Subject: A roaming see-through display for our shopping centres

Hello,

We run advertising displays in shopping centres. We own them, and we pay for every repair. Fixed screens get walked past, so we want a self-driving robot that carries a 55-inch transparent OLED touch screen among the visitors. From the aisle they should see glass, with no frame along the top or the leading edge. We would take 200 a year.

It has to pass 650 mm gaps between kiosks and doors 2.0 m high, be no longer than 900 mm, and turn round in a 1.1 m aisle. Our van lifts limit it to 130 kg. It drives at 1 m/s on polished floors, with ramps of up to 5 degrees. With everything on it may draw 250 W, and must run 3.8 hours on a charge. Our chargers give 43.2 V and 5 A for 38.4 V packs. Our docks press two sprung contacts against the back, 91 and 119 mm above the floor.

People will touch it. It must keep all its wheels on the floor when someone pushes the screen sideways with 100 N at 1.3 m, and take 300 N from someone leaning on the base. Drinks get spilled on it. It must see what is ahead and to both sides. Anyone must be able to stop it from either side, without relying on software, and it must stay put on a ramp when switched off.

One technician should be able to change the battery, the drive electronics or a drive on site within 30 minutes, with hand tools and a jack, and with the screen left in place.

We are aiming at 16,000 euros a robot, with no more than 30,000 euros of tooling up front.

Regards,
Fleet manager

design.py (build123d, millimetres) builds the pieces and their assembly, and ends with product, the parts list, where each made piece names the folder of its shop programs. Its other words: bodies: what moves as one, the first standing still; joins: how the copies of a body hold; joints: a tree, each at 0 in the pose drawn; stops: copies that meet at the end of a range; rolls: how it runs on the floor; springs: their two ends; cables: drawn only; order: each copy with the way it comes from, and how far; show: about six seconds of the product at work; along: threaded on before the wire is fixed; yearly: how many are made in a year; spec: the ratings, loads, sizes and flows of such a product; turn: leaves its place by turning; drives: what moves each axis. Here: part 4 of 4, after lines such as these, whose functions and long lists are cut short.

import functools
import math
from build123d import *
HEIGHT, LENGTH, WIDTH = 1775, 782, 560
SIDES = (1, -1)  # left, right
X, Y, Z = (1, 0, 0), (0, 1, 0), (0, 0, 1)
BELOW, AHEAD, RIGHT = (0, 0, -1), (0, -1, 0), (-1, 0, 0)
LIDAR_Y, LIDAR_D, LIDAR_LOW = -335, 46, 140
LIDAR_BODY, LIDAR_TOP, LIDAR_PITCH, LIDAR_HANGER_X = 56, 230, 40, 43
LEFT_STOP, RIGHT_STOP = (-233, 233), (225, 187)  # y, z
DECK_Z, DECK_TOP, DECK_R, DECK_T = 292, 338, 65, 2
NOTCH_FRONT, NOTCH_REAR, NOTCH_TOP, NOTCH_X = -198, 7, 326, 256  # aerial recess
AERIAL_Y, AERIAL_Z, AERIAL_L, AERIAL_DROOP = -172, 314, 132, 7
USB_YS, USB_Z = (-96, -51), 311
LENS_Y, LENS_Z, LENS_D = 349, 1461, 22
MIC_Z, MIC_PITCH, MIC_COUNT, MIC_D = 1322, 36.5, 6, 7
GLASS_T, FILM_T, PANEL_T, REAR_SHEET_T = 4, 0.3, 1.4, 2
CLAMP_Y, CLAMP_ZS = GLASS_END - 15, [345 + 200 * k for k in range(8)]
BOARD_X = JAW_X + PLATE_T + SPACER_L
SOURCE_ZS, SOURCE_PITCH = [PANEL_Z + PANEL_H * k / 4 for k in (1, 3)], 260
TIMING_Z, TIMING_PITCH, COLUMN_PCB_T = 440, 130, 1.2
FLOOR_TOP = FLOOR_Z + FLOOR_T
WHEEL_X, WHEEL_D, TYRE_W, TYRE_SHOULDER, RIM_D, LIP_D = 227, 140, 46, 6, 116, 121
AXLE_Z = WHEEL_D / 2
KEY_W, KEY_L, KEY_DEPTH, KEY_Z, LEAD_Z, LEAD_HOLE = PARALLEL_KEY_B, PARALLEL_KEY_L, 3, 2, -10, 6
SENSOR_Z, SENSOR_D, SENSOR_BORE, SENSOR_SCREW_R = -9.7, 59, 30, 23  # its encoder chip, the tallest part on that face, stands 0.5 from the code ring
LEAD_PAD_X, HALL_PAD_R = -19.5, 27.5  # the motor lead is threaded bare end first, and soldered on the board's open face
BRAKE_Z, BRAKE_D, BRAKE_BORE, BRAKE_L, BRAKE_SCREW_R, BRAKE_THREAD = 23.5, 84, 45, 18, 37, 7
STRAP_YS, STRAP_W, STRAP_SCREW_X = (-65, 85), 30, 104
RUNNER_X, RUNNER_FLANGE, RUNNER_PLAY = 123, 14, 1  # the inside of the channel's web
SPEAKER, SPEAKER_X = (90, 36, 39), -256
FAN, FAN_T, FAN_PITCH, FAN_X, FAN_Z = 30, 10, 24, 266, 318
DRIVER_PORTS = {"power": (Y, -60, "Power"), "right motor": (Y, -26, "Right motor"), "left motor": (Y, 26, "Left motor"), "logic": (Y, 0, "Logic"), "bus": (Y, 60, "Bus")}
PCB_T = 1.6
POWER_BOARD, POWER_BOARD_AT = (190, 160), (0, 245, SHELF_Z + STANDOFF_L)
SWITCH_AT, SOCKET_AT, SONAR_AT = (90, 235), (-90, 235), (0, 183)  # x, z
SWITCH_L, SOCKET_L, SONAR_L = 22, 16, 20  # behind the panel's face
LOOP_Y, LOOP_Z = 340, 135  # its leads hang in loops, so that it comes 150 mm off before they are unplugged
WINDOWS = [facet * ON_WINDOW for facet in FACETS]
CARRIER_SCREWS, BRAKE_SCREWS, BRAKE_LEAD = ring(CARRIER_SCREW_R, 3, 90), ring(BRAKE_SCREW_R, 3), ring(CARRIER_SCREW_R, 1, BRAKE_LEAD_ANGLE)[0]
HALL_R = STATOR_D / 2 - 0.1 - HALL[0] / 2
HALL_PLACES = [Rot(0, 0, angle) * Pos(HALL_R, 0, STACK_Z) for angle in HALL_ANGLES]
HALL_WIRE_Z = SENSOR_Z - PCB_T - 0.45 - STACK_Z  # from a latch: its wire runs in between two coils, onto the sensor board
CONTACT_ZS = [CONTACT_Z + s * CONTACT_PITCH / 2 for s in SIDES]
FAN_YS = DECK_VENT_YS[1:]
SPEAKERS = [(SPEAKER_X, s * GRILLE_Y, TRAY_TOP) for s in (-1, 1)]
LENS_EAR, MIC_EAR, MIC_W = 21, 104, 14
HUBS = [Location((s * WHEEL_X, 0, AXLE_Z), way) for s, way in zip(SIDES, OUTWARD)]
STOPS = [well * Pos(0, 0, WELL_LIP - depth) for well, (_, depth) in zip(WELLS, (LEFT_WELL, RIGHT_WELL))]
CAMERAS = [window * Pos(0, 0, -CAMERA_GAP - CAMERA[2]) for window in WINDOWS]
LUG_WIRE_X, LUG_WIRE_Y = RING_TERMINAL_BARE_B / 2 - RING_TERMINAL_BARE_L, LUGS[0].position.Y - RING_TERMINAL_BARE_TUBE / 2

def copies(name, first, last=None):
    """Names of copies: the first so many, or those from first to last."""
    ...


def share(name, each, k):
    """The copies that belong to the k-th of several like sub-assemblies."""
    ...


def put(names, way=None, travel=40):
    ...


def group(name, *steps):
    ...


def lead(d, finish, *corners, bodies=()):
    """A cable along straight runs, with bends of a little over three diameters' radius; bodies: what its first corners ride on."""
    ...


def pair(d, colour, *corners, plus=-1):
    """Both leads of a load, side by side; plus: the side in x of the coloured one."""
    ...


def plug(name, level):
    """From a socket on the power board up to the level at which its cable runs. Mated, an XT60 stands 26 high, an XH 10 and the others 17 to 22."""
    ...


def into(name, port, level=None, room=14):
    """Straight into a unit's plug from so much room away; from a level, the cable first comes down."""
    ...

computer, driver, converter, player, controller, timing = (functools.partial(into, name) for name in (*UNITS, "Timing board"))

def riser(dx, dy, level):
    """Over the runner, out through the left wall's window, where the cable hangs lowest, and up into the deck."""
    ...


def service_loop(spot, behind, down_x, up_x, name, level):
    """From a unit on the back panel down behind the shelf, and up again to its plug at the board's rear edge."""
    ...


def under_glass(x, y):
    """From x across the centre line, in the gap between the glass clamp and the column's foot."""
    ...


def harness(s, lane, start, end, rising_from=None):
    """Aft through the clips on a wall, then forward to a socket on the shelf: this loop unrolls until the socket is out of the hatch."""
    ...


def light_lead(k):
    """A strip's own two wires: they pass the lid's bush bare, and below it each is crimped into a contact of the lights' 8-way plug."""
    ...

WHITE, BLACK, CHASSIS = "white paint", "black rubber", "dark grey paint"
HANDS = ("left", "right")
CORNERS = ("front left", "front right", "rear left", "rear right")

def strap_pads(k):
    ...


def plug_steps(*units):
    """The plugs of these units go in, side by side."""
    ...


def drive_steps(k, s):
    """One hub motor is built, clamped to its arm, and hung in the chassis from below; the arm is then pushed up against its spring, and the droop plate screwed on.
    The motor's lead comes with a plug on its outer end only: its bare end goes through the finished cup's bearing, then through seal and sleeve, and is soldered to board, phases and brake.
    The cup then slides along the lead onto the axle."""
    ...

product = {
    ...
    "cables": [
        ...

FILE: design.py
        *pair(3.2, "red rubber", *plug("driver", 252), *driver("power", 252, 26), plus=1),
        lead(3, "grey rubber", *plug("driver logic", 240), *driver("logic", 240)),
        *[lead(3.6, "blue rubber", *plug(f"{hand} brake", 244), *[(x - 7, y, z) for x, y, z in driver(f"{hand} motor", 244, 24)]) for hand in HANDS],
        *pair(2.4, "red rubber", *service_loop(SWITCH_AT, SWITCH_L, 72, 52, "switch", 246)),
        *pair(1.8, "red rubber", *service_loop(SOCKET_AT, SOCKET_L, -48, -28, "socket", 243)),  # 0.75 mm2 thin-wall, for Micro-Fit 3.0 contacts
        lead(1.4, "white rubber", *[(x + 5, y, z - 5 * (z > POWER_BOARD_AT[2] + PCB_T)) for x, y, z in service_loop(SOCKET_AT, SOCKET_L, -48, -28, "socket", 243)]),
        *[lead(3, colour, *[(x + pin, y, z) for x, y, z in plug("dock", 241)], (rise, 337, 241), (rise, 337, z), (rise, 270, z), (lane, 270, z), (lane, LUG_WIRE_Y, z), (LUG_WIRE_X, LUG_WIRE_Y, z))
          for colour, pin, rise, lane, z in zip(("red rubber", BLACK), (-2.75, 2.75), (33, 39), (-25, -30), CONTACT_ZS)],
        *pair(2.4, "red rubber", *plug("display", 250), (RUNNER_X - 28, 290, 250), *riser(5, 5, 330), (222, 195, 330), (222, -160, 330), *converter("in", 330)),
        lead(5, "red rubber", *converter("out", room=18)[::-1], (235, -200, 322), (235, 40, 322), *controller("power", room=20)),
        lead(3, "red rubber", *controller("player", room=16)[::-1], *player("power", room=48.5)),
        *pair(2.2, "yellow rubber", tuple((STOPS[0] * Pos(0, 0, -34)).position), (200, *LEFT_STOP), *harness(1, "stop", LEFT_STOP[0], plug("left stop", 242)[::-1])),
        *pair(2.2, "yellow rubber", tuple((STOPS[1] * Pos(0, 0, -34)).position), *harness(-1, "stop", RIGHT_STOP[0], plug("right stop", 236)[::-1], RIGHT_STOP[1]), plus=1),
        lead(4, BLACK, *plug("computer", 248), *computer("power", 248)),
        lead(4, "grey rubber", *plug("control", 250), *computer("control", 250)),
        lead(3, "grey rubber", *driver("bus", 242)[::-1], *computer("bus", 242)),
        *[lead(d, colour, (s * 5, LIDAR_Y, LIDAR_TOP), (s * 5, LIDAR_Y, 250), *harness(s, "lidar", -200, end))
          for s, d, colour, end in ((1, 3, BLACK, plug("lidar", 239)[::-1]), (-1, 4, "blue rubber", computer("lidar", 253)))],
        lead(3, "grey rubber", *into("Ultrasonic sensor", "lead", LOOP_Z + 10, 70)[::-1], (-10, LOOP_Y + 10, LOOP_Z + 10), (-14, LOOP_Y + 10, 255), *computer("sonar", 255)),
        *[lead(4, BLACK, tuple(camera.position), tuple((camera * Pos(0, 0, -35)).position), (s * 115, -215, 90), (s * 115, -125, 90), *harness(s, "camera", -125, computer(f"{hand} camera", 248, 20), 170))
          for hand, s, camera in zip(HANDS, SIDES, CAMERAS)],
        *[lead(6, BLACK, (s * (WHEEL_X + LEAD_Z - 8), 0, AXLE_Z), (s * 128, 0, AXLE_Z), (s * 125, 50, 115),
               *harness(s, "motor", -15, [(s * DRIVER_PORTS["left motor"][1], 195, 253), *driver(f"{hand} motor", room=16)], 180), bodies=[f"{hand} arm"] * 2) for hand, s in zip(HANDS, SIDES)],
        *[lead(1.2, colour, *[tuple((hub * Pos(spot)).position) for spot in way], bodies=[f"{hand} arm"] * len(way)) for hand, hub in zip(HANDS, HUBS) for colour, way in (
            ("yellow rubber", [(0, -1, LEAD_Z - 8), (0, -1, LEAD_Z + 1), (-14, -1, LEAD_Z + 1), (-15, -11, LEAD_Z + 1), (-24, -20.5, LEAD_Z + 1)]),
            ("red rubber", [(0, 1, LEAD_Z - 8), (0, 1, LEAD_Z + 1), (-14, 1, LEAD_Z + 1), (*BRAKE_LEAD, LEAD_Z + 1), (*BRAKE_LEAD, BRAKE_Z)]),
            ("grey rubber", [(0, 0, LEAD_Z - 8), (0, 0, LEAD_Z - 0.6), (-12, 0, LEAD_Z - 0.6), (-14.5, 0, SENSOR_Z - PCB_T - 0.6), (LEAD_PAD_X, 0, SENSOR_Z - PCB_T - 0.6)]))],
        *[lead(0.9, "white rubber", *[tuple((hub * place * Pos(x, 0, z)).position) for x, z in ((0, 0), (0, HALL_WIRE_Z), (HALL_PAD_R - HALL_R, HALL_WIRE_Z))], bodies=[f"{hand} arm"] * 3)
          for hand, hub in zip(HANDS, HUBS) for place in HALL_PLACES],
        *[wire for k in range(4) for wire in light_lead(k)],
        lead(4, "blue rubber", *computer("network", 253)[::-1], (97, 170, 253), *riser(-5, -5, 331), *player("network", 331)),
        lead(5, BLACK, *controller("video", room=26.25)[::-1], *player("video", room=26.25)),
        lead(5, "red rubber", *controller("panel")[::-1], (29, 280, 326), (29, CLAMP_Y - 11, 326), (30.5, CLAMP_Y - 11, TIMING_Z - 24), *timing("power", room=5)),
        lead(6, BLACK, *controller("picture", room=30)[::-1], (16, 280, 311), (16, CLAMP_Y, 311), *timing("picture", room=30)),
        lead(3, BLACK, *timing("touch", room=4)[::-1], (29.5, CLAMP_Y + 11, TIMING_Z - 22), (29.5, CLAMP_Y + 11, TIMING_Z - 55), (25, CLAMP_Y + 11, 340), (25, CLAMP_Y + 11, 317), (25, 292, 317),
             (60, 270, 331), (46, 50, 327), *player("touch", 327)),
        *[lead(1, "white rubber", (BOARD_X + 3, CLAMP_Y + 9, TIMING_Z + 49), (BOARD_X + x, CLAMP_Y + 9, TIMING_Z + 80), (BOARD_X + x, CLAMP_Y + 9, z - SOURCE_PITCH - 10), (BOARD_X + 1.5, CLAMP_Y + 9, z - SOURCE_PITCH + 20))
          for x, z in zip((5, 8), SOURCE_ZS)],
        *[lead(3, BLACK, (x, edge, z), (x, y, z), (x, y, 322), (x, 300, 322), (x - 44, 270 - x, 320), *under_glass(x - 44, cross), (lane, 200, level), (lane, 100, level), *player(name, level))
          for name, x, edge, y, z, cross, lane, level in (("camera", -14, LENS_Y + 12, 378, LENS_Z, 265, 36, 332), ("microphones", -18, LENS_Y + MIC_W / 2, 373, MIC_Z, 261, 30, 323))],
        *[wire for name, (x, y, _), cross, lane, turn, room in zip(("front speaker", "rear speaker"), SPEAKERS, (253, 257), (23, 18), (-150, -175), (14, 20))
          for wire in pair(1.2, "red rubber", (x + SPEAKER[1] / 2, y, 315), (-70, y, 315), (-62, cross - 30, 310), *under_glass(-62, cross), (lane, 200, 316), (lane, turn, 316), *player(name, room=room))],
        *[wire for y in FAN_YS for wire in pair(1, "red rubber", *controller("fans", room=8)[::-1], (FAN_X - 30, y, FAN_Z), (FAN_X, y, FAN_Z))],
        lead(2, BLACK, (NOTCH_X - 10, AERIAL_Y, AERIAL_Z), (NOTCH_X - 45, AERIAL_Y, AERIAL_Z), *player("aerial", room=18)),
        *[lead(3, BLACK, (NOTCH_X - 16, y, USB_Z), (NOTCH_X - 22, y, USB_Z), *player(f"usb {k}", room=6)) for k, y in enumerate(USB_YS, 1)],
    ],
    "order": [
        put("Floor plate-1"), put(["Left wall-1", "Right wall-1"], Z, 230), put("Bulkhead-1", AHEAD, 230), put("Rear frame-1", Y), put(copies("Castor bridge", 4), Z, 230),
        put(["Pivot boss-1", "Spring bracket-1"], X, 130), put(["Pivot boss-2", "Spring bracket-2"], RIGHT, 130), put(copies("Post nut", 8), BELOW, 15), put(copies("Castor nut", 16), Z),
        put(copies("Lock lug", 2), RIGHT), put(copies("Lock lug", 3, 4), X), put(copies("Runner", 2), AHEAD, 560), put(copies("Cable clip", 4), RIGHT), put(copies("Cable clip", 5, 8), X),
        *[put([f"Castor {part}-{k}" for part in ("plate", "fork", "wheel")], BELOW, 100) for k in range(1, 5)], put(copies("Castor screw", 16), BELOW, 100),
        *drive_steps(1, 1), *drive_steps(2, -1),
        put(copies("Battery pad", 2), Z, 230),
        *[step for k, y in enumerate(STRAP_YS, 1) for step in (  # each strap is lowered askew between the runners, and turned square
            group(f"strap {k}", put(f"Battery strap-{k}"), put(strap_pads(k), BELOW, 150)), {**put(f"@strap {k}", Z, 230), "turn": {"at": [0, y, FLOOR_TOP], "axis": Z, "angle": 30}})],
        put(copies("Strap screw", 4), Z, 230),
        *[step for k, camera in enumerate(CAMERAS, 1) for step in (
            group(f"camera {k}", put(f"Camera bracket-{k}"), put(f"Depth camera-{k}", Plane(camera).z_dir), put(share("Camera screw", 2, k), -Plane(camera).z_dir)), put(f"@camera {k}", Z, 90))],
        put(copies("Floor screw", 5, 8), BELOW),
        group("lidar", put("Lidar hanger-1"), put("Lidar-1", BELOW, 60), put(copies("Lidar screw", 4), Z)),
        group("shell", put("Shell wrap-1"), put("Recess wall-1", AHEAD, 350), put("Recess roof-1", Z, 90), put(copies("Angle bracket", 6), Z), put(copies("Angle bracket", 7, 10), BELOW, 50),
              put(copies("Roof nut", 2), Z), put("@lidar", BELOW, 60), put(copies("Hanger screw", 2), BELOW)),
        put("@shell", Z, 250), put(copies("Floor screw", 4), BELOW),
        *[step for k, (hand, s) in enumerate(zip(HANDS, SIDES), 1) for step in (
            group(f"{hand} button", put(f"{hand.title()} stop well-1"), put([f"Stop button body-{k}", f"Stop button head-{k}"], (s, 0, 0), 70), put(f"Stop button nut-{k}", (-s, 0, 0))),
            put(f"@{hand} button", (s, 0, 0), 80))],
        # The shelf goes in, and is wired, from the open top. Later a key through the hatch takes out the two screws that stop it.
        group("shelf", put("Shelf-1"), put(copies("Shelf standoff", 6), BELOW), put(["Power board-1", "Navigation computer-1", "Motor driver-1"], Z),
              put(copies("Power board screw", 6) + copies("Unit screw", 4), Z)),
        put("@shelf", Y, 580), put(copies("Shelf screw", 2), Y, 60), put(copies("Runner screw", 2), Z, 60), *plug_steps("Navigation computer", "Motor driver"),
        group("lid", put("Lid-1"), put(copies("Post nut", 9, 10), BELOW), put(copies("Light diffuser", 4), Z), put(copies("LED strip", 4), Z),
              put(copies("Light screw", 8) + copies("Lead bush", 4) + ["Riser bush-1"], Z)),
        put("@lid", Z, 160), put(copies("Lid screw", 6), Z), put(copies("Deck post", 10), Z),
        group("fans", put("Fan bracket-1"), put(copies("Fan", 2), X), put(copies("Fan screw", 4), RIGHT)),
        group("tray", put("Deck tray-1"), put(["Glass angle-1", *copies("Deck prop", 2)], Z, 60), put("Aerial bay-1", X), put(copies("Bay nut", 2), RIGHT), put("Riser bush-2", Z), put(copies("Lead bush", 5, 6), Y),
              put(copies("Setting block", 2), Z, 60), put(copies("USB socket", 2), X, 60), put(["Aerial base-1", "Aerial whip-1"], X, 60), put(["Aerial nut-1", *copies("USB nut", 2)], RIGHT)),
        put("@tray", Z, 60), put(copies("Post screw", 6), Z, 70),
        group("column", put("Column foot-1"), put("Spine-1", Z), put("Glass fin-1", AHEAD, 130), put("Gusset-1", X, 130), put("Gusset-2", RIGHT, 130), put("Cap seat-1", Z),
              put(copies("Cable clip", 9, 11), AHEAD, 70)),
        put("@column", Z, 60), put(copies("Foot screw", 4), Z, 70),
        # The screen takes its gaskets and bars on the bench. The column bar slides in under the source boards, 3 mm clear of the gasket's adhesive, and is laid straight down;
        # the boards' spacers go in after it. The screen is then screwed to the jaws from its bare side.
        group("column bar", put("Column bar-1"), put(copies("Column standoff", 2), RIGHT)),
        group("screen", put(["Cover glass-1", "Touch film-1", "OLED panel-1", "Edge seal-1", "Rear sheet-1", *copies("Source board", 2)]),
              put("Column gasket-1", RIGHT), put("Foot gasket-1", RIGHT), {"put": ["Column gasket-2"], "path": [[4, 0, 0], [0, 60, 0]]}, put("Foot gasket-2", X),
              {"put": ["@column bar"], "path": [[4, 0, 0], [0, 60, 0]]}, put("Foot bar-1", X), put(copies("Board spacer", 6), Y), put(copies("Spacer screw", 6), X), put(copies("Glass sleeve", 13), RIGHT, 20)),
        {"put": ["@screen"], "path": [[2, 0, 0], [0, 0, 1500]]}, put(copies("Clamp screw", 13), RIGHT), put("Timing board-1", X), put(copies("Board screw", 2), X),
        put(["Column camera-1", "Microphone bar-1"], RIGHT), put(copies("Module screw", 4), RIGHT),
        put(["Converter-1", "Media player-1", "Display controller-1", *copies("Speaker", 2)], Z, 60), put("@fans", Z, 60), put(copies("Deck unit screw", 12), Z, 60),
        *plug_steps("Converter", "Media player", "Display controller", "Timing board"),
        put(["Vented cover-1", "Lower cover-1"], X), put("Camera cover-1", RIGHT), put(copies("Cover screw", 8), X), put(copies("Cover screw", 9, 15), RIGHT), put("Column cap-1", Z), put(copies("Cap screw", 2), Z),
        # Each half of the deck slides on with play at both ends; the front screws then draw it home.
        *[step for k, (hand, s) in enumerate(zip(HANDS, SIDES), 1) for step in (
            group(f"{hand} deck", put(f"{hand.title()} deck rim-1"), put(f"Deck top-{k}", Z), put(f"Peg nut-{k}", AHEAD, 15)), {"put": [f"@{hand} deck"], "path": [[0, -1, 0], [s * 300, 0, 0]]})],
        put(copies("Rim screw", 6), AHEAD), put(copies("Peg screw", 2), Y), put(copies("Bay screw", 2), X),
        # Nose, battery and back panel go in last. They, the shelf and, from below, each motor come out for service with the robot whole.
        group("nose", put("Nose-1"), put(copies("Long boss", 2) + copies("Short boss", 2), BELOW, 90), put(copies("Brass insert", 4), BELOW),
              *[put(f"Camera window-{k}", Plane(window).z_dir) for k, window in enumerate(WINDOWS, 1)]),
        put("@nose", AHEAD, 330), put(copies("Nose screw", 4), BELOW),
        put("Battery-1", Y, 570), group("battery stop", put("Battery stop-1"), put("Battery pad-9", AHEAD)), put("@battery stop", Y, 240), put(copies("Battery screw", 2), Y, 240),
        group("contacts", put("Contact block-1"), put(copies("Dock contact", 2), Y), put(copies("Contact screw", 4), AHEAD),
              *[put(copies(name, 2), AHEAD) for name in ("Contact pillar", "Ring terminal", "Spring washer", "Terminal screw")]),
        group("back", put("Back panel-1"), put(["@contacts"], Y), put(copies("Block screw", 2), AHEAD), put(["Main switch-1", "Charge socket-1", "Ultrasonic sensor-1"], Y), put(copies("Panel nut", 3), AHEAD),
              *plug_steps("Ultrasonic sensor")),
        put("@back", Y, 80), put(copies("Back screw", 6), Y),
    ],
    "show": [
        {"light": True, "seconds": 0.5},
        {"move": {"roll": -350}, "seconds": 1.2},
        {"move": {f"{corner} swivel": 180 for corner in CORNERS}, "seconds": 0.8},
        {"move": {"roll": 450}, "seconds": 2},
        {"move": {f"{hand} suspension": 6 for hand in HANDS}, "seconds": 0.4},
        {"move": {f"{hand} suspension": 0 for hand in HANDS}, "seconds": 0.4},
        {"move": {"roll": 700}, "seconds": 0.8},
    ],
    # It carries no payload. The loads are a visitor's: leaning on the deck, and pushing the screen.
    "spec": {"size": [572, 785, HEIGHT], "grams": 117000, "volts": 38.4, "watts": 250, "run_hours": 3.8,
             "loads": [{"on": "Deck top-1", "newtons": 300, "way": BELOW, "at": [200, -60, DECK_TOP]}, {"on": "Cover glass-1", "newtons": 100, "way": X, "at": [-GLASS_T / 2, -40, 1300]}]},
}
